We want our own static holder block for boring bars on CNC lathe turrets, in one size, about 2,000 a year. It bolts to one station and holds a 40 h6 round shank with a flat on its side (bars, drills, reducing sleeves), parallel to the spindle, with coolant on the cutting edge. Shanks can be as short as 70 mm, the flats are 1 to 5 mm deep, and customers want the flat facing left or right. Cutting puts up to 3,000 N across the tip, 160 mm ahead of the block, and drilling pushes back with 4,000 N. The setter has a 17 mm spanner, 200 mm long, and a screwdriver. Count on 300 N of hand force.

The turret is fixed. Its flat is 120 wide and 90 deep, with a ground front face square to it. Measured back from that face, on the centre line: four M12 screws (100 N m) 83 apart, in rows at 21 and 68; a 20 h6 pin, 5 high, at 47; two 12 mm coolant ports, 65 apart, at 45.5. The tool's axis must sit 33.5 above the flat, within 0.05 mm in height and sideways before anyone clocks it. To index safely, stay under 75 above the flat and within 85 either side of centre, with everything that sticks out. Keep it under 3.5 kg, since it gets lifted in one-handed.

Coolant comes at 1.5 to 14 bar. I want a jet on each side of the tool, each giving 8 L/min at 1.5 bar, aimable 15 degrees toward the tool and 10 away, and staying put. One of them should reach 40 mm ahead of the block when set straight, with an end you can bend by hand. Factory cost should be under 120 euros. We're a machining shop: no money for dies or moulds, and our one grinder is always full.

The designer's answer:

**What the cut does to the block**

The worst turning load is 3,000 N across the tip, 160 ahead of the front face. The holder must resist that lever, a 4,000 N push along the bore, and coolant at 14 bar. The hand gives 300 N × 0.2 m = 60 N m.

Turret and tool axis fix much of the layout. The open questions are how to grip the shank, how to locate the block, and how to bring coolant forward without pipes in the chips.

**Gripping the shank**

A split bore closed by screws would grip all round. It also cuts through the block's stiffest section, and the ground bore moves each time it closes. Bolts on the flat leave the block whole and stop rotation positively.

One bolt is not enough. The largest 40 H7 bore and the smallest h6 shank differ by 0.041, so a bar on one bolt can rock in the 85.5 long bore and move its tip by about 0.1. I use two bolts, 12 and 59 behind the front face. The rear tip ends at 64, so a 70 shank reaches both.

With the cut straight toward the bolts, the front one sees 3,000 × (160 + 59) / 47 = 14.0 kN. With the cut away from them, the rear one sees 3,000 × (160 + 12) / 47 = 11.0 kN. An M14 × 2 bolt at 60 N m and friction of 0.15 gives 60,000 / (0.32 + 1.10 + 0.46) = 32 kN, the three terms being lead, thread friction and tip friction. That is 2.3 times the worst load. Against the drilling push, two bolts gripping on two faces at friction 0.1 hold 2 × 2 × 0.1 × 32 = 12.8 kN.

Both walls are tapped, so the bolts can change sides. The spare threads open into the bore opposite the bolts, so the bar bears on what they leave of each land. At the front that is 4.3 ahead of the hole and the strips above and below it.

**A bore with less to grind**

The bore has a land from 0 to 18 and another from 50 to the rear, each opposite a bolt. Between them a 41 relief, 0.5 deep a side, leaves less to grind, and a 14 degree ramp leads the bar onto the rear land. Two grooves, 42.5 across and 3 wide, lie 18 from each end.

Grinding is kept to base, bore and pin pocket. Both lands lie within a 0.02 zone to the faces that seat on the turret. That costs grinding time, but a zone of 0.04 would let the tool stand 0.058 off sideways, 0.008 too far.

**Sitting on the turret**

Screws and pin alone would leave the block free to turn about the pin while it is being tightened. A lip 5 high and 6 thick bears on the turret's front face, squares the bore and takes the drilling push: 4,000 N over about 106 × 4.3 is 9 MPa. A groove 3 wide and 1 deep at its root gives the tools on both faces room to run out.

The pin pocket is 20 H7 wide but 24 long, so the pin sets only the sideways position and doesn't fight the lip.

At 100 N m each M12 screw pulls about 42 kN, and at friction 0.15 it holds 6.3 kN sideways. The cut's twist about the screw pattern, 3,000 × 210.5 mm = 632 N m, puts 3.3 kN on each screw at 47.7 radius. Added as vectors with 0.75 kN of direct push, the worst is 3.7 kN.

**The block's outline and material**

The turret's screws need 21 counterbores on 83, which reach 104 across. The block is therefore 106 wide, and 85.5 long for the same reason. It stands 67 above the flat, with 13.5 of steel over the bore. Two 30 degree slopes remove 812 mm² × 85.5 = 0.54 kg of steel, part of which the counterbores would take anyway. A square-shouldered block would come close to the mass limit.

Aluminium would be lighter still, but hardened shanks would wear its bore, and steel meets the limit. The body is 42CrMo4, bought pre-hardened to about 30 HRC. Forging would save chips but needs a die that we can't pay for. So the body is sawn from bar and milled, drilled and tapped from its faces. The bore is induction hardened to 50 HRC, the body blackened, and the three fits ground last.

**Coolant inside the steel**

Each port feeds a 14 mm blind inlet in the base. A 16 × 2 O-ring in a gland 1.5 deep is squeezed by 25%. One 7 mm drilling from the front meets the inlet, and its mouth becomes the jet's socket, so no plugs are needed. It passes the front mounting hole with 3.0 of steel between.

**Jets that aim and lock**

Fixed jets can't suit both short drills and long bars. Each jet is a 15 mm brass ball on a 30 degree cone, locked by the head of an M6 countersunk screw beside it. The head's rim pushes 58 degrees off the socket's axis, so one screw presses the ball both inward and sideways.

At 2 N m I expect about 1,000 N on the ball, to be tested. Coolant at 14 bar pushes out with 165 mm² × 1.4 MPa = 231 N. Without friction the ball leaves its seat at 537 − 843 / 3.73 = 311 N. The side of the seat next to the screw unloads sooner, at 537 − 843 / 1.87 = 86 N or about 5 bar, so above that the seal relies on friction.

The 4.1 orifice passes 13.2 mm² × 17.3 m/s × 0.8 = 11 L/min at 1.5 bar.

**Reaching forward on one side**

A long metal tube would reach, but couldn't be bent by hand again and again. The left jet instead carries jointed acetal hose, bought because moulds are out of the question. The adapter alone ends 32 ahead of the face. One segment brings it to 46.

The adapter is pressed over a barbed 8 mm stem and squeezed by a stainless worm clamp. The hose takes only about 3 bar, but the orifice lies upstream. At 14 bar about 33 L/min leaves the 6.8 throat at 15 m/s, which needs about 1.2 bar.

**Making and buying the small pieces**

The clamp bolts are turned from 17 mm hexagon bar in 42CrMo4 and hardened to 42 HRC. Both jets are turned from brass bar on one axis. O-rings, lock screws, hose and worm clamp are catalogue parts.

**Putting it together**

The O-rings are pressed into their glands. The balls go into their sockets and the lock screws follow, then the clamp bolts. The worm clamp goes slack over the adapter, both go onto the left stem, and the worm is tightened. The segment snaps on last, and each holder gets a flow and leak test.

**Check against the brief**

- Shank and flat: met. Both bolts reach a 70 shank, from either side. The tips travel 12 into the bore, past the deepest flat.
- Cutting and drilling loads: met by calculation, 2.3 times at the front bolt and 1.7 times at the worst mounting screw.
- Tool position: met. In height it is about 0.03 off at most with the shank's play. Sideways, when everything adds up, 0.010 from the bore, 0.017 from the pin's play and 0.021 from the shank pressed against the far wall make 0.048, against 0.05 allowed.
- Room: met. Height is 67, under 75. The bolt heads reach 72.5 from centre with the tips level with the bore wall, and 74.5 one turn further out, within 85.
- Mass: met, about 3.0 kg of 3.5.
- Flow: 11 L/min by estimate where 8 is asked, a little less through the hose; to be tested.
- Aim: met, for 15 degrees toward the tool and 10 away. The right jet swings 27 degrees toward the tool. The left reaches about 17 when swung level. Tilted straight at a 40 bar, its straight hose touches at about 11, so there the bendable end does the rest. With the adapter at 8 degrees and the segment at 15, the 13.2 wide end comes 34 × sin 8° + 14 × sin 15° + 6.6 = 15.0 toward the bar, which is 16.1 from the socket's axis. Both swing 14 away.
- Holding aim and sealing at 14 bar: not shown. Without friction the seat starts to unload at about 5 bar, so a harder push on the ball or an O-ring in its seat has to be worked out before release, then tested.
- Reach: met, 46 for the 40 asked. Bending by hand is to be tested.
- Coolant up to 14 bar: missed by the hose. With its end open it sees about 1.2 bar, but with its end shut it sees all 14 and takes only about 3.
- Setter's tools: the spanner turns the clamp bolts, the screwdriver the lock screws. The turret's M12 socket screws also need a 10 mm key and, at 300 N, a lever of 100 / 300 = 0.33 m.
- Grinder: missed as planned. A full grinder has no hours for three fits on 2,000 blocks a year, so they must be ground outside or finished another way; which one is still to be settled.
- Cost: not costed, so 120 euros isn't shown. Bar stock, few ground faces, unplugged drillings and catalogue hose serve it, but machining times and suppliers' prices must be added up before release.

Weak spots I accept, except for the hose's pressure limit:

- Only 1.25 of steel separates each clamp thread from the mounting hole behind it. At least 15 of engaged thread lies clear of that hole's width.
- The counterbores leave unloaded skins 1 thick at the sides and rear, and less at their chamfered rims.
- A fine tip on the hose would raise its pressure, so it needs a supply of 3 bar or less. At 14 bar it could burst beside the setter, so it must give way to a hand-bendable hose rated for 14 bar with its end shut; which one, its price, and whether it reaches and aims as far as this one, have to be worked out.
- The lock screw's rim marks the brass.
- The driver must lean slightly to reach the left lock screw past the hose.

Open points, not yet in the model that follows:

- The stronger hose holds up release, because the present one could hurt someone.
- So does the harder push on the balls or the O-ring in their seats, because holding and sealing at 14 bar isn't shown.

design.py (build123d, millimetres) builds the pieces and their assembly, and ends with product, the parts list, where each made piece names the folder of its shop programs. Its other words: bodies: what moves as one, the first standing still; joins: how the copies of a body hold; joints: a tree, each at 0 in the pose drawn; after: joints that move first; holds_by: the pair that keeps a setting, or hand, or load; stops: copies that meet at the end of a range; order: each copy with the way it comes from, and how far; show: about six seconds of the product at work; stands: false if it is held, hung or bolted down; mounted: what a wall, door or bench holds; comes_out: pulls right out; part_of: the larger machine; yearly: how many are made in a year; spec: the ratings, loads, sizes and flows of such a product; turn: leaves its place by turning; tolerances: datums, sizes and fits that matter, by piece.

FILE: design.py
"""Bolt-on boring bar holder for a lathe turret, with two coolant nozzles and a short jointed hose."""
from math import copysign, cos, radians, sin, sqrt, tan

from build123d import *


# Body: origin in the middle of the front face's lower edge, the bore along +y
WIDTH, LENGTH, HEIGHT, TOP_W, SLOPE = 106, 85.5, 72, 31, 30
EDGE, BREAK = 0.7, 0.4  # chamfers of the body, and of the small pieces
BORE_D, BORE_Z = 40, 38.5  # 40 H7 (ISO 286), for round shanks and sleeves 40 h6
LAND, GROOVE_W, REAR_LAND = 18, 3, 50  # a groove at LAND from each end; the rear land begins at REAR_LAND, ahead of the rear bolt
RELIEF_D, GROOVE_D, RAMP = 41, 42.5, 14  # the relief rises to the rear land at RAMP degrees
MOUNT_X, MOUNT_Y, CLAMP_Y, ROW_PITCH = 41.5, 27, 12, 47
MOUNT_D, CBORE_D, CBORE_Z = 13.5, 21, 46  # for the turret's ISO 4762 M12 screws
NOZZLE_X, NOZZLE_Z, SOCKET_D, SOCKET_EDGE = 56.5 / 2, 16, 15.1, 1.2
LOCK_X, RECESS_D = 40.5, 12.2  # the recess backs the screw's head against the ball's side thrust
LIP_H, LIP_T, ROOT_W, ROOT_DEPTH, ROOT_R = 5, 6, 3, 1, 0.5  # lip against the turret's face, and the groove in the base behind it
POCKET_W, POCKET_L, POCKET_DEPTH, POCKET_Y = 20, 24, 6, 53  # 20 H7 wide, for the turret's locating pin 20 h6
INLET_X, INLET_Y, INLET_D, INLET_DEPTH = 32.5, 51.5, 14, 12  # coolant from the turret
RING_D, CORD, GLAND_D, GLAND_DEPTH = 16, 2, 19.8, 1.5  # ISO 3601 O-ring round each inlet: its gland grips it, the turret squeezes it 25%
WAY_D, WAY_DEPTH, DRILL_POINT = 7, 49, 140  # from each socket back to its inlet
BALL_Y, SEAT_ANGLE = 5, 30  # depth of the ball's centre, and the cone that it seals on
CHAMBER_D, CHAMBER_DEPTH = 13.5, 12  # behind the seat: it feeds the ball at every aim
RECESS_DEPTH, LOCK_TAP, LOCK_DRILL = 1.5, 15, 17  # the head meets the ball 0.7 before its countersink

# Clamp bolt: ISO metric M14 x 2
BOLT_D, BOLT_PITCH, BOLT_AF, HEAD_H, CROWN, NECK_D, NECK_L = 14, 2, 17, 7.5, 1.2, 11.8, 4
BOLT_L, TIP_D, TIP_L = 45, 10, 3  # with a plain flat tip

# Nozzles
BALL_D, NOSE_D, NOSE_L, ORIFICE_D = 15, 10, 12, 4.1
COLLAR_L, STEM_D, STEM_L = 9, 8, 20  # the left nose steps down to a stem for the hose adapter's bore
BARBS, BARB_D, BARB_L = (13, 16), 8.2, 1.5  # two barbs stand proud of the stem, under the band

# Lock screw: JIS B 1111 M6, countersunk, cross recess no. 3
LOCK_D, LOCK_PITCH, LOCK_HEAD_D, LOCK_RIM, CROSS_D, CROSS_W, CROSS_DEPTH = 6, 1, 12, 0.4, 6.6, 1.5, 3.2
LOCK_L, RIM_R = 12, 0.5  # the cone runs into the rim with a radius, as headed

# Hose: catalogue fittings of the 1/4 inch ball-and-socket kind
JOINT_D, JOINT_END, WAIST_D, THROAT_D, OUTLET_D = 13.2, 3.1, 9.6, 6.8, 9
SHANK_D, SHANK_ROOT, SHANK_PITCH, SHANK_L = 13.7, 11.8, 25.4 / 18, 10.5  # 1/4-18 NPT, which only carries the band here: straight rings
HEX_AF, HEX_FROM, HEX_TO, CONE_L, ADAPTER_L = 15, 11.5, 17, 2.5, 25
SEGMENT_L, SKIRT_D, SKIRT_L, SKIRT_ROUND, FLANK_R, WAIST_R = 14, 17.5, 2.7, 1.6, 80, 2
MOUTH_D, GRIP = 12.4, 0.05  # the socket snaps over the ball and stays stretched, so that a finger bends the joint

# Worm clamp: SAE J1508 type M, size 4
BAND_W, BAND_T, LAP = 8, 0.55, 70
SLOT_L, SLOT_W, SLOT_FROM, SLOT_STEP, SLOTS = 4.2, 1, 55, 19, 11
WORM_X, WORM_TIP_D, WORM_TIP_L, WORM_DIMPLE, WORM_AF, WORM_HEAD = 11.3, 3.4, 3, 2, 6.35, 3.5
HOUSING_D, HOUSING_L, HOUSING_FROM, HOUSING_R = 8, 9.5, -5.5, 1
WORM_D = 6.4

# Setting: aims are degrees to the right and upward from straight ahead
BOLT_OUT, BAND_AT = 12, 13.3
RIGHT_AIM, LEFT_AIM, SEGMENT_AIM = (-11.5, 19), (-4, -3.5), (16.5, 9)
BOLT_TURN, LOCK_TURN, HEX_TURN, CLAMP_TURN = (-15, 3), (-18, 20), -8, -25

SHOULDER_Z = HEIGHT - (WIDTH - TOP_W) / 2 * tan(radians(SLOPE))
MOUNTS = [(side * MOUNT_X, MOUNT_Y + row * ROW_PITCH) for side in (-1, 1) for row in (0, 1)]
CLAMPS = [CLAMP_Y, CLAMP_Y + ROW_PITCH]
SEAT_FROM, SEAT_TO = (BALL_Y + BALL_D / 2 / sin(radians(SEAT_ANGLE / 2)) - d / 2 / tan(radians(SEAT_ANGLE / 2)) for d in (SOCKET_D, CHAMBER_D))
GROOVES = [LAND, LENGTH - LAND - GROOVE_W]
RELIEF_TO = REAR_LAND - (RELIEF_D - BORE_D) / 2 / tan(radians(RAMP))
BOLT_CORNER = BOLT_AF / 2 / cos(radians(30))
CROWN_R = (BOLT_CORNER**2 + CROWN**2) / (2 * CROWN)
BOLT_SIDE = [(TIP_D / 2 - BREAK, -BOLT_L), (TIP_D / 2, BREAK - BOLT_L), (TIP_D / 2, TIP_L - BOLT_L),
             (BOLT_D / 2, TIP_L + (BOLT_D - TIP_D) / 2 - BOLT_L), (BOLT_D / 2, -NECK_L - (BOLT_D - NECK_D) / 2),
             (NECK_D / 2, -NECK_L), (NECK_D / 2, 0), (BOLT_AF / 2, 0), (BOLT_CORNER, (BOLT_CORNER - BOLT_AF / 2) * tan(radians(30)))]
ORIFICE_MOUTH = ORIFICE_D + 2 * BREAK
HEEL_D = ORIFICE_MOUTH + 2 * BREAK
HEEL, NOSE_ROOT = sqrt(BALL_D**2 - HEEL_D**2) / 2, sqrt(BALL_D**2 - NOSE_D**2) / 2
NOSE_SIDE = [(NOSE_D / 2, NOSE_ROOT), (NOSE_D / 2, NOSE_L)]
STEM_SIDE = [(NOSE_D / 2, NOSE_ROOT), (NOSE_D / 2, COLLAR_L), (STEM_D / 2, COLLAR_L),
             *[p for z in BARBS for p in ((STEM_D / 2, z), (BARB_D / 2, z), (STEM_D / 2, z + BARB_L))], (STEM_D / 2, STEM_L)]
JOINT_ROOT, JOINT_RIM = sqrt(JOINT_D**2 - WAIST_D**2) / 2, sqrt(JOINT_D**2 / 4 - JOINT_END**2)
IN_HOUSING = Pos(WORM_X, HOUSING_FROM, 0) * Rot(90, 0, 0)


def turned(*points):
    """The solid of an (r, z) outline, revolved about z."""
    with BuildPart() as part:
        with BuildSketch(Plane.XZ):
            with BuildLine():
                Polyline(*points, close=True)
            make_face()
        revolve(axis=Axis.Z)
    return part.part


def blind(d, depth, point=DRILL_POINT):
    """A hole into -z that ends in a cone."""
    return turned((0, 0), (d / 2, 0), (d / 2, -depth), (0, -depth - d / 2 / tan(radians(point / 2))))


def outline(bottom):
    """The body's section above the height bottom, as (x, z)."""
    right = [(WIDTH / 2 - EDGE, bottom), (WIDTH / 2, bottom + EDGE), (WIDTH / 2, SHOULDER_Z), (TOP_W / 2, HEIGHT)]
    return right + [(-x, z) for x, z in reversed(right)]


def make_body():
    front, base = Plane.XZ, Plane(origin=(0, 0, LIP_H), x_dir=(-1, 0, 0), z_dir=(0, 0, -1))
    with BuildPart() as body:
        for bottom, long in ((LIP_H, LENGTH), (0, LIP_T)):
            with BuildSketch(front):
                Polygon(*outline(bottom), align=None)
            extrude(amount=-long)
        ends = body.faces().sort_by(Axis.Y)
        lead_in = body.edges().filter_by(Axis.X).group_by(Axis.Z)[0].sort_by(Axis.Y)[-1]
        chamfer([*ends[0].edges(), *ends[-1].edges(), lead_in], EDGE)
        with BuildSketch(Plane.YZ):
            with Locations((LIP_T + ROOT_W / 2, LIP_H)):
                RectangleRounded(ROOT_W, 2 * ROOT_DEPTH, ROOT_R)
        extrude(amount=WIDTH / 2, both=True, mode=Mode.SUBTRACT)
        # Bore: a land opposite each bolt, a relief between them, two grooves
        r, relief = BORE_D / 2, RELIEF_D / 2
        wall = [(0, 0), (r + EDGE, 0), (r, EDGE), (r, LAND), (relief, LAND), (relief, RELIEF_TO), (r, REAR_LAND), (r, LENGTH - EDGE), (r + EDGE, LENGTH), (0, LENGTH)]
        with Locations(front * Pos(0, BORE_Z)):
            add(turned(*[(x, -y) for x, y in wall]), mode=Mode.SUBTRACT)
        with Locations(*[(0, y + GROOVE_W / 2, BORE_Z) for y in GROOVES]):
            Cylinder(GROOVE_D / 2, GROOVE_W, rotation=(90, 0, 0), mode=Mode.SUBTRACT)
        # Clamp threads in both walls, so that the bolts can change sides
        with Locations(*[(0, y, BORE_Z) for y in CLAMPS]):
            Cylinder(BOLT_D / 2, WIDTH, rotation=(0, 90, 0), mode=Mode.SUBTRACT)
        # Mounting holes and pin pocket
        with Locations(*[(x, y, HEIGHT) for x, y in MOUNTS]):
            CounterBoreHole(MOUNT_D / 2, CBORE_D / 2, HEIGHT - CBORE_Z)
        for x, y in MOUNTS:
            mouth = Pos(x, y, SHOULDER_Z + (WIDTH / 2 - MOUNT_X) * tan(radians(SLOPE))) * Rot(0, copysign(SLOPE, x), 0)
            for deep in (-BREAK, 3 * BREAK):
                with BuildSketch(Plane(mouth).offset(-deep)):
                    Ellipse(CBORE_D / 2 / cos(radians(SLOPE)) + BREAK - deep, CBORE_D / 2 + BREAK - deep)
            loft(mode=Mode.SUBTRACT)
        for grow, deep, taper in ((0, POCKET_DEPTH, 0), (2 * EDGE, EDGE, 45)):
            with BuildSketch(base):
                with Locations((0, POCKET_Y)):
                    SlotOverall(POCKET_L + grow, POCKET_W + grow, rotation=90)
            extrude(amount=-deep, taper=taper, mode=Mode.SUBTRACT)
        # Coolant inlets with their glands, ways, ball sockets, lock screw holes
        socket = turned((0, 0), (SOCKET_D / 2 + SOCKET_EDGE, 0), (SOCKET_D / 2, -SOCKET_EDGE), (SOCKET_D / 2, -SEAT_FROM), (CHAMBER_D / 2, -SEAT_TO), (0, -SEAT_TO))
        for side in (-1, 1):
            with Locations(base * Pos(side * INLET_X, INLET_Y)):
                add(blind(INLET_D, INLET_DEPTH), mode=Mode.SUBTRACT)
                Hole(GLAND_D / 2, GLAND_DEPTH)
            with Locations(front * Pos(side * NOZZLE_X, NOZZLE_Z)):
                add([blind(WAY_D, WAY_DEPTH), blind(CHAMBER_D, CHAMBER_DEPTH), socket], mode=Mode.SUBTRACT)
            with Locations(front * Pos(side * LOCK_X, NOZZLE_Z)):
                add([blind(LOCK_D - LOCK_PITCH, LOCK_DRILL), blind(RECESS_D, RECESS_DEPTH, 90)], mode=Mode.SUBTRACT)
                CounterSinkHole(RECESS_D / 2, RECESS_D / 2 + BREAK, BREAK, 90)
                Hole(LOCK_D / 2, LOCK_TAP)
    return body.part


def make_clamp_bolt():
    """Origin under the head, the shank along -z."""
    with BuildPart() as bolt:
        with BuildSketch(Plane.XZ) as section:
            with BuildLine():
                Polyline((0, HEAD_H), (0, -BOLT_L), *BOLT_SIDE, (BOLT_CORNER, HEAD_H - CROWN))
                RadiusArc((BOLT_CORNER, HEAD_H - CROWN), (0, HEAD_H), -CROWN_R)
            make_face()
            fillet(section.vertices().sort_by_distance((NECK_D / 2, 0))[0], BREAK)
        revolve(axis=Axis.Z)
        with BuildSketch():
            RegularPolygon(BOLT_CORNER, 6)
        extrude(amount=BOLT_L, both=True, mode=Mode.INTERSECT)
    return bolt.part


def nozzle(side):
    """Origin at the ball's centre, the nose along z; side is its (r, z) outline."""
    nose_l = side[-1][1]
    with BuildPart() as part:
        with BuildSketch(Plane.XZ):
            with BuildLine():
                RadiusArc((HEEL_D / 2, -HEEL), side[0], -BALL_D / 2)
                Polyline(*side, (0, nose_l), (0, -HEEL), (HEEL_D / 2, -HEEL))
            make_face()
        revolve(axis=Axis.Z)
        chamfer(part.edges().group_by(Axis.Z)[-1], BREAK)
        with Locations(Plane.XY.offset(nose_l), Plane.YX.offset(HEEL)):
            CounterSinkHole(ORIFICE_D / 2, ORIFICE_MOUTH / 2, counter_sink_angle=90)
    return part.part


def make_ball_nozzle():
    return nozzle(NOSE_SIDE)


def make_stem_nozzle():
    return nozzle(STEM_SIDE)


def make_inlet_seal():
    with BuildPart() as ring:
        Torus((RING_D + CORD) / 2, CORD / 2)
    return ring.part


def make_lock_screw():
    """Origin in the middle of the head's top, the shank along -z."""
    r, head = LOCK_D / 2, LOCK_HEAD_D / 2
    with BuildPart() as screw:
        add(turned((0, 0), (head, 0), (head, -LOCK_RIM), (r, r - head - LOCK_RIM), (r, -LOCK_L), (0, -LOCK_L)))
        fillet(screw.edges().filter_by(GeomType.CIRCLE).sort_by(Axis.Z)[-2], RIM_R)
        chamfer(screw.edges().group_by(Axis.Z)[0], BREAK)
        with BuildPart(mode=Mode.SUBTRACT):
            with BuildSketch():
                Rectangle(CROSS_D, CROSS_W)
                Rectangle(CROSS_W, CROSS_D)
                RegularPolygon(CROSS_D / 3, 4)
            extrude(amount=-CROSS_DEPTH)
            Cone(CROSS_W, CROSS_D / 2, CROSS_DEPTH, align=(Align.CENTER, Align.CENTER, Align.MAX), mode=Mode.INTERSECT)
    return screw.part


def hose_ball(z):
    """Draws the outline of a hose ball about height z, from its waist over its end to the throat."""
    RadiusArc((WAIST_D / 2, z - JOINT_ROOT), (JOINT_RIM, z + JOINT_END), -JOINT_D / 2)
    Polyline((JOINT_RIM, z + JOINT_END), (OUTLET_D / 2, z + JOINT_END), (THROAT_D / 2, z - JOINT_ROOT))


def make_hose_adapter():
    """Origin at the shank's end, the ball along z."""
    corner, bore, waist = HEX_AF / 2 / cos(radians(30)), STEM_D / 2, ADAPTER_L - JOINT_ROOT
    with BuildPart() as adapter:
        with BuildSketch(Plane.XZ):
            with BuildLine():
                Polyline((THROAT_D / 2, waist), (bore, HEX_TO), (bore, BREAK / 2), (bore + BREAK / 2, 0), (SHANK_D / 2, 0),
                         (SHANK_D / 2, SHANK_L), (corner, HEX_FROM), (corner, HEX_TO), (WAIST_D / 2, HEX_TO + CONE_L), (WAIST_D / 2, waist))
                hose_ball(ADAPTER_L)
            make_face()
            with Locations(*[(SHANK_D / 2, (k + 1) * SHANK_PITCH) for k in range(int(SHANK_L / SHANK_PITCH))]):
                RegularPolygon((SHANK_D - SHANK_ROOT) / 2, 3, rotation=180, mode=Mode.SUBTRACT)
        revolve(axis=Axis.Z)
        with BuildSketch():
            RegularPolygon(corner, 6)
        extrude(amount=ADAPTER_L + JOINT_END, mode=Mode.INTERSECT)
    return adapter.part


def make_hose_segment():
    """Origin at the centre of its socket, the ball along z."""
    r, waist = (JOINT_D - GRIP) / 2, (WAIST_D / 2, SEGMENT_L - JOINT_ROOT)
    lip, deep = (MOUTH_D / 2, -sqrt(r**2 - MOUTH_D**2 / 4)), (r * cos(radians(45)), r * sin(radians(45)))
    rim, widest = (SKIRT_D / 2 - SKIRT_ROUND / 2, -SKIRT_L), (SKIRT_D / 2, SKIRT_ROUND - SKIRT_L)
    with BuildPart() as segment:
        with BuildSketch(Plane.XZ) as section:
            with BuildLine():
                Line((THROAT_D / 2, waist[1]), deep)
                RadiusArc(deep, lip, r)
                Polyline(lip, (r + BREAK / 2, -SKIRT_L), rim)  # lead-in for the snap
                skirt = ThreePointArc(rim, widest, (widest[0] - BREAK / 2, 0))
                RadiusArc(skirt @ 1, waist, FLANK_R)
                hose_ball(SEGMENT_L)
            make_face()
            fillet(section.vertices().sort_by_distance(waist)[0], WAIST_R)
        revolve(axis=Axis.Z)
    return segment.part


def worm_shaft(play=0):
    r, tip, step, end = WORM_D / 2 + play, WORM_TIP_D / 2 + play, HOUSING_R - HOUSING_L - play, -HOUSING_L - WORM_TIP_L
    return turned((0, 0), (r, 0), (r, step), (tip, step), (tip, end), (0, end))


def make_clamp_band():
    """The slotted band about z, lapped under its housing on +x."""
    r = SHANK_D / 2
    with BuildPart() as band:
        with BuildSketch(Plane.XZ.offset(-HOUSING_FROM)):
            with Locations((WORM_X, 0)):
                Circle(HOUSING_D / 2)
            with Locations((r, 0)):
                Rectangle(4 * BAND_T, BAND_W + 2 * BAND_T)
            make_hull()
        extrude(amount=-HOUSING_L)
        fillet(band.faces().sort_by(Axis.Y)[-1].edges().filter_by_position(Axis.X, r + 3 * BAND_T, 2 * WORM_X), HOUSING_R)
        with BuildSketch():
            with BuildLine():
                lap = CenterArc((0, 0), r + 2 * BAND_T, -LAP, 2 * LAP)
                Polyline(lap @ 1, (0, 0), lap @ 0)
            make_face()
            Circle(r + BAND_T)
        extrude(amount=BAND_W / 2, both=True)
        Hole(r)
        with BuildSketch(*[Plane.YZ.rotated((0, 0, SLOT_FROM + k * SLOT_STEP)) for k in range(SLOTS)]):
            SlotOverall(SLOT_L, SLOT_W, rotation=90)
        extrude(amount=r + 2 * BAND_T, mode=Mode.SUBTRACT)
        add(IN_HOUSING * worm_shaft(0.1), mode=Mode.SUBTRACT)
    return band.part


def make_clamp_worm():
    """Origin under its slotted hexagon head."""
    with BuildPart() as worm:
        with BuildSketch():
            RegularPolygon(WORM_AF / 2, 6, major_radius=False)
        extrude(amount=WORM_HEAD)
        with Locations((0, 0, WORM_HEAD)):
            Box(2 * WORM_AF, SLOT_W, WORM_HEAD, mode=Mode.SUBTRACT)
        add(worm_shaft())
        chamfer(worm.edges().group_by(Axis.Z)[0], BREAK)
        with Locations(Plane.YX.offset(HOUSING_L + WORM_TIP_L)):
            add(blind(WORM_DIMPLE, BREAK / 2), mode=Mode.SUBTRACT)
    return worm.part


def aimed(at, aim):
    return Pos(at) * Rot(0, 0, aim[0]) * Rot(90 - aim[1], 0, 0)


def point(place, z=0):
    return list((place * Pos(0, 0, z)).position)


def axis(place, way=1):
    return list(Plane(place).z_dir * way)


RIGHT, LEFT = aimed((NOZZLE_X, BALL_Y, NOZZLE_Z), RIGHT_AIM), aimed((-NOZZLE_X, BALL_Y, NOZZLE_Z), LEFT_AIM)
ADAPTER = LEFT * Pos(0, 0, COLLAR_L) * Rot(0, 0, HEX_TURN)
SEGMENT = aimed(point(ADAPTER, ADAPTER_L), SEGMENT_AIM)
CLAMP = LEFT * Pos(0, 0, BAND_AT) * Rot(0, 0, CLAMP_TURN)
WORM = CLAMP * IN_HOUSING
BOLTS = [Pos(-WIDTH / 2 - BOLT_OUT, y, BORE_Z) * Rot(0, -90, 0) * Rot(0, 0, turn) for y, turn in zip(CLAMPS, BOLT_TURN)]
# The rounded rim of each lock screw pushes its ball 58 degrees off the socket's axis, well inside the sealing circle at 75
LOCK_Y = BALL_Y - sqrt((BALL_D / 2 + RIM_R) ** 2 - (LOCK_X - NOZZLE_X - LOCK_HEAD_D / 2 + RIM_R) ** 2) - LOCK_RIM + RIM_R * tan(radians(45 / 2))
LOCKS = [Pos(side * LOCK_X, LOCK_Y, NOZZLE_Z) * Rot(90, 0, 0) * Rot(0, 0, turn) for side, turn in zip((-1, 1), LOCK_TURN)]
SEALS = [Pos(side * INLET_X, INLET_Y, LIP_H + GLAND_DEPTH - CORD / 2) for side in (-1, 1)]

if __name__ == "__main__":
    bolt, lock, seal = make_clamp_bolt(), make_lock_screw(), make_inlet_seal()
    assembly = Compound(children=[
        Location((0, 0, 0)) * make_body(),  # Body-1
        *[place * bolt for place in BOLTS],  # Clamp bolt
        *[place * lock for place in LOCKS],  # Lock screw
        *[place * seal for place in SEALS],  # Inlet seal
        RIGHT * make_ball_nozzle(),  # Ball nozzle-1
        LEFT * make_stem_nozzle(),  # Stem nozzle-1
        ADAPTER * make_hose_adapter(),  # Hose adapter-1
        SEGMENT * make_hose_segment(),  # Hose segment-1
        CLAMP * make_clamp_band(),  # Clamp band-1
        WORM * make_clamp_worm(),  # Clamp worm-1
    ])

AHEAD, ROUND, EASED, BOLT_HOME = [0, -1, 0], [-180, 180], -90, 360 * BOLT_OUT / BOLT_PITCH
POCKET_WALL = [POCKET_W / 2, POCKET_Y, LIP_H + POCKET_DEPTH / 2]
STAINLESS = {"material": "stainless steel 304", "finish": "stainless steel"}
WORM_CLAMP = {"bought": "miniature worm-drive hose clamp 6 to 16 mm, band 8 mm, stainless", **STAINLESS}
product = {
    "name": "Boring bar turret holder block",
    "yearly": 2000,
    "part_of": "CNC lathe turret",
    "stands": False,
    "mounted": ["Body-1"],
    "pieces": {
        "Body": {"folder": "body", "material": "alloy steel 42CrMo4", "finish": "blackened steel",
                 "threads": [{"male": False, "d": BOLT_D, "pitch": BOLT_PITCH, "from": [side * WIDTH / 2, y, BORE_Z], "to": [side * BORE_D / 2, y, BORE_Z]}
                             for side in (-1, 1) for y in CLAMPS]},
        "Clamp bolt": {"folder": "clamp_bolt", "material": "alloy steel 42CrMo4", "finish": "blackened steel",
                       "threads": [{"male": True, "d": BOLT_D, "pitch": BOLT_PITCH, "from": [0, 0, -NECK_L], "to": [0, 0, TIP_L - BOLT_L]}]},
        "Ball nozzle": {"folder": "ball_nozzle", "material": "brass C360", "finish": "brass"},
        "Stem nozzle": {"folder": "stem_nozzle", "material": "brass C360", "finish": "brass"},
        "Hose adapter": {"bought": "1/4 NPT connector for 1/4 inch jointed coolant hose", "material": "acetal (POM)", "finish": "#f7931e plastic", "grams": 3},
        "Hose segment": {"bought": "segment of 1/4 inch jointed coolant hose", "material": "acetal (POM)", "finish": "#2a72c4 plastic", "grams": 2},
        "Inlet seal": {"bought": f"ORING {RING_D}x{CORD}", "material": "rubber NBR", "finish": "black rubber"},
        "Lock screw": {"bought": f"countersunk cross-recess screw M{LOCK_D}x{LOCK_L}, JIS B 1111, stainless", **STAINLESS, "grams": 3,
                       "threads": [{"male": True, "d": LOCK_D, "pitch": LOCK_PITCH, "from": [0, 0, (LOCK_D - LOCK_HEAD_D) / 2 - LOCK_RIM], "to": [0, 0, -LOCK_L]}]},
        "Clamp band": {**WORM_CLAMP, "grams": 4},
        "Clamp worm": {**WORM_CLAMP, "grams": 3},
    },
    "bodies": {
        "block": ["Body-1"],
        "front bolt": ["Clamp bolt-1"], "rear bolt": ["Clamp bolt-2"],
        "left lock": ["Lock screw-1"], "right lock": ["Lock screw-2"],
        "right jet": ["Ball nozzle-1"],
        "left jet": ["Stem nozzle-1", "Hose adapter-1", "Clamp band-1"],
        "worm": ["Clamp worm-1"],
        "hose end": ["Hose segment-1"],
    },
    "joins": [["Clamp band-1", "Hose adapter-1", "clamp"],
              ["Hose adapter-1", "Stem nozzle-1", "press"],  # pressed over the barbs up to the collar, then squeezed by the band
              ["Hose segment-1", "Hose adapter-1", "snap"],
              ["Inlet seal-1", "Body-1", "press"], ["Inlet seal-2", "Body-1", "press"]],
    "joints": [
        *[{"name": name, "type": "screw", "on": "block", "moves": name, "at": point(place), "axis": [1, 0, 0], "pitch": BOLT_PITCH,
           "range": [-360 * (BOLT_L - BOLT_OUT) / BOLT_PITCH, BOLT_HOME], "comes_out": True} for name, place in zip(("front bolt", "rear bolt"), BOLTS)],
        {"name": "right lock", "type": "screw", "on": "block", "moves": "right lock", "at": point(LOCKS[1]), "axis": [0, 1, 0], "pitch": LOCK_PITCH,
         "range": [-360 * LOCK_L / LOCK_PITCH, 0], "comes_out": True},
        {"name": "left lock", "type": "screw", "on": "block", "moves": "left lock", "at": point(LOCKS[0]), "axis": [0, 1, 0], "pitch": LOCK_PITCH,
         "range": [-1260, 0]},  # until its head meets the band; beyond that, screw and nozzle come out together
        {"name": "right jet", "type": "ball", "on": "block", "moves": "right jet", "at": point(RIGHT), "axis": axis(RIGHT),
         "range": {"tilt": [-9, 26], "lean": [-45, 7], "turn": ROUND}, "after": {"right lock": EASED}, "holds_by": ["Lock screw-2", "Ball nozzle-1"]},
        {"name": "left jet", "type": "ball", "on": "block", "moves": "left jet", "at": point(LEFT), "axis": axis(LEFT),
         "range": {"tilt": [-19, 30], "lean": [-22, 10.5], "turn": ROUND}, "after": {"left lock": EASED}, "holds_by": ["Lock screw-1", "Stem nozzle-1"]},
        {"name": "hose end", "type": "ball", "on": "left jet", "moves": "hose end", "at": point(SEGMENT), "axis": axis(SEGMENT),
         "range": {"tilt": [-28, 2], "lean": [-1, 44], "turn": ROUND}, "holds_by": ["Hose segment-1", "Hose adapter-1"]},
        {"name": "worm", "type": "hinge", "on": "left jet", "moves": "worm", "at": point(WORM), "axis": axis(WORM),
         "holds_by": ["Clamp worm-1", "Clamp band-1"]},
    ],
    "stops": [{"joint": "front bolt", "at": BOLT_HOME, "between": ["Clamp bolt-1", "Body-1"]},
              {"joint": "rear bolt", "at": BOLT_HOME, "between": ["Clamp bolt-2", "Body-1"]},
              {"joint": "left lock", "at": 0, "between": ["Lock screw-1", "Stem nozzle-1"]},
              {"joint": "right lock", "at": 0, "between": ["Lock screw-2", "Ball nozzle-1"]}],
    "order": [
        {"put": ["Body-1"]},
        {"put": ["Inlet seal-1", "Inlet seal-2"], "from": [0, 0, -1], "travel": 10},
        {"put": ["Ball nozzle-1", "Stem nozzle-1"], "from": AHEAD, "travel": 20},
        {"put": ["Lock screw-1", "Lock screw-2"], "from": AHEAD, "travel": 30},
        {"put": ["Clamp bolt-1", "Clamp bolt-2"], "from": [-1, 0, 0], "travel": 40},
        {"group": "hose", "steps": [{"put": ["Hose adapter-1"]}, {"put": ["Clamp band-1", "Clamp worm-1"], "from": axis(LEFT, -1), "travel": 15}]},
        {"put": ["@hose"], "from": axis(LEFT), "travel": 20},  # the band goes on slack and is tightened after this
        {"put": ["Hose segment-1"], "from": axis(SEGMENT), "travel": 15},
    ],
    "show": [
        {"move": {"front bolt": 1080}, "seconds": 1},
        {"move": {"rear bolt": 1080}, "seconds": 1},
        {"move": {"left lock": -180, "right lock": -180}, "seconds": 0.6},
        {"move": {"right jet.lean": -38, "left jet.tilt": 14, "left jet.lean": -14}, "seconds": 1},
        {"move": {"right jet.lean": -8, "right jet.tilt": -6, "hose end.tilt": -12, "hose end.lean": 36}, "seconds": 1},
        {"move": {"left lock": 0, "right lock": 0}, "seconds": 0.6},
        {"move": {"hose end.tilt": 0, "hose end.lean": 12}, "seconds": 0.8},
    ],
    # Bore and pin pocket are gauged from the faces that seat on the turret: base, lip, pocket
    "tolerances": {"Body": {"datums": [[0, MOUNT_Y, LIP_H], [0, LIP_T, LIP_H / 2], POCKET_WALL],
                            "features": [*[{"at": [0, y, BORE_Z - BORE_D / 2], "size": "H7", "position": 0.02, "ra": 0.8} for y in CLAMPS],
                                         {"at": POCKET_WALL, "size": "H7"}]}},
    "spec": {
        "size": [WIDTH + BOLT_OUT + HEAD_H, None, HEIGHT],
        "grams": 3000,
        "mates": [["Body-1", "round shank 40 h6 with a flat, bore 40 H7", [0, 0, BORE_Z], AHEAD],
                  ["Body-1", f"turret flat, 4 x M12 on {2 * MOUNT_X:g} x {ROW_PITCH}", [0, MOUNT_Y + ROW_PITCH / 2, LIP_H], [0, 0, -1]],
                  ["Body-1", "locating pin 20 h6, pocket 20 H7", [0, POCKET_Y, LIP_H], [0, 0, -1]],
                  *[["Body-1", f"turret coolant port, flat face for O-ring {RING_D} x {CORD}", [side * INLET_X, INLET_Y, LIP_H], [0, 0, -1]] for side in (-1, 1)]],
        # Six turns of a bolt move its tip 12 into the bore; at 60 N m it presses on the bar with 30 kN
        "work": [{"drive": name, "by": "hand", "out": name, "travel": BOLT_HOME, "newtons": 30000} for name in ("front bolt", "rear bolt")],
        "loads": [{"on": "Body-1", "newtons": 10500, "way": [1, 0, 0], "at": [BORE_D / 2, (CLAMP_Y - BOLT_D / 2) / 2, BORE_Z]},  # on the front land, from 3 kN on a bar 160 out
                  {"on": "Body-1", "newtons": 4000, "way": [0, 1, 0], "at": [0, 0, BORE_Z + RELIEF_D / 2 + EDGE]},  # feed, through a sleeve's collar
                  {"joint": "front bolt", "newton_metres": 60}, {"joint": "rear bolt", "newton_metres": 60},
                  {"joint": "left lock", "newton_metres": 2}, {"joint": "right lock", "newton_metres": 2},
                  {"in": "Body-1", "bar": 33}, {"in": "Ball nozzle-1", "bar": 33}, {"in": "Stem nozzle-1", "bar": 33},
                  {"in": "Hose adapter-1", "bar": 3}, {"in": "Hose segment-1", "bar": 3}],
        # One supply feeds both inlets. It drops across each orifice: the open hose beyond the left one has under 2 bar
        "flows": [{"of": "coolant", "bar": 14, "in": [INLET_X, INLET_Y, LIP_H + 1], "out": point(RIGHT, NOSE_L - 1), "bore": 4},
                  {"of": "coolant", "bar": 14, "in": [-INLET_X, INLET_Y, LIP_H + 1], "out": point(SEGMENT, SEGMENT_L + JOINT_END - 1), "bore": 4}],
    },
}
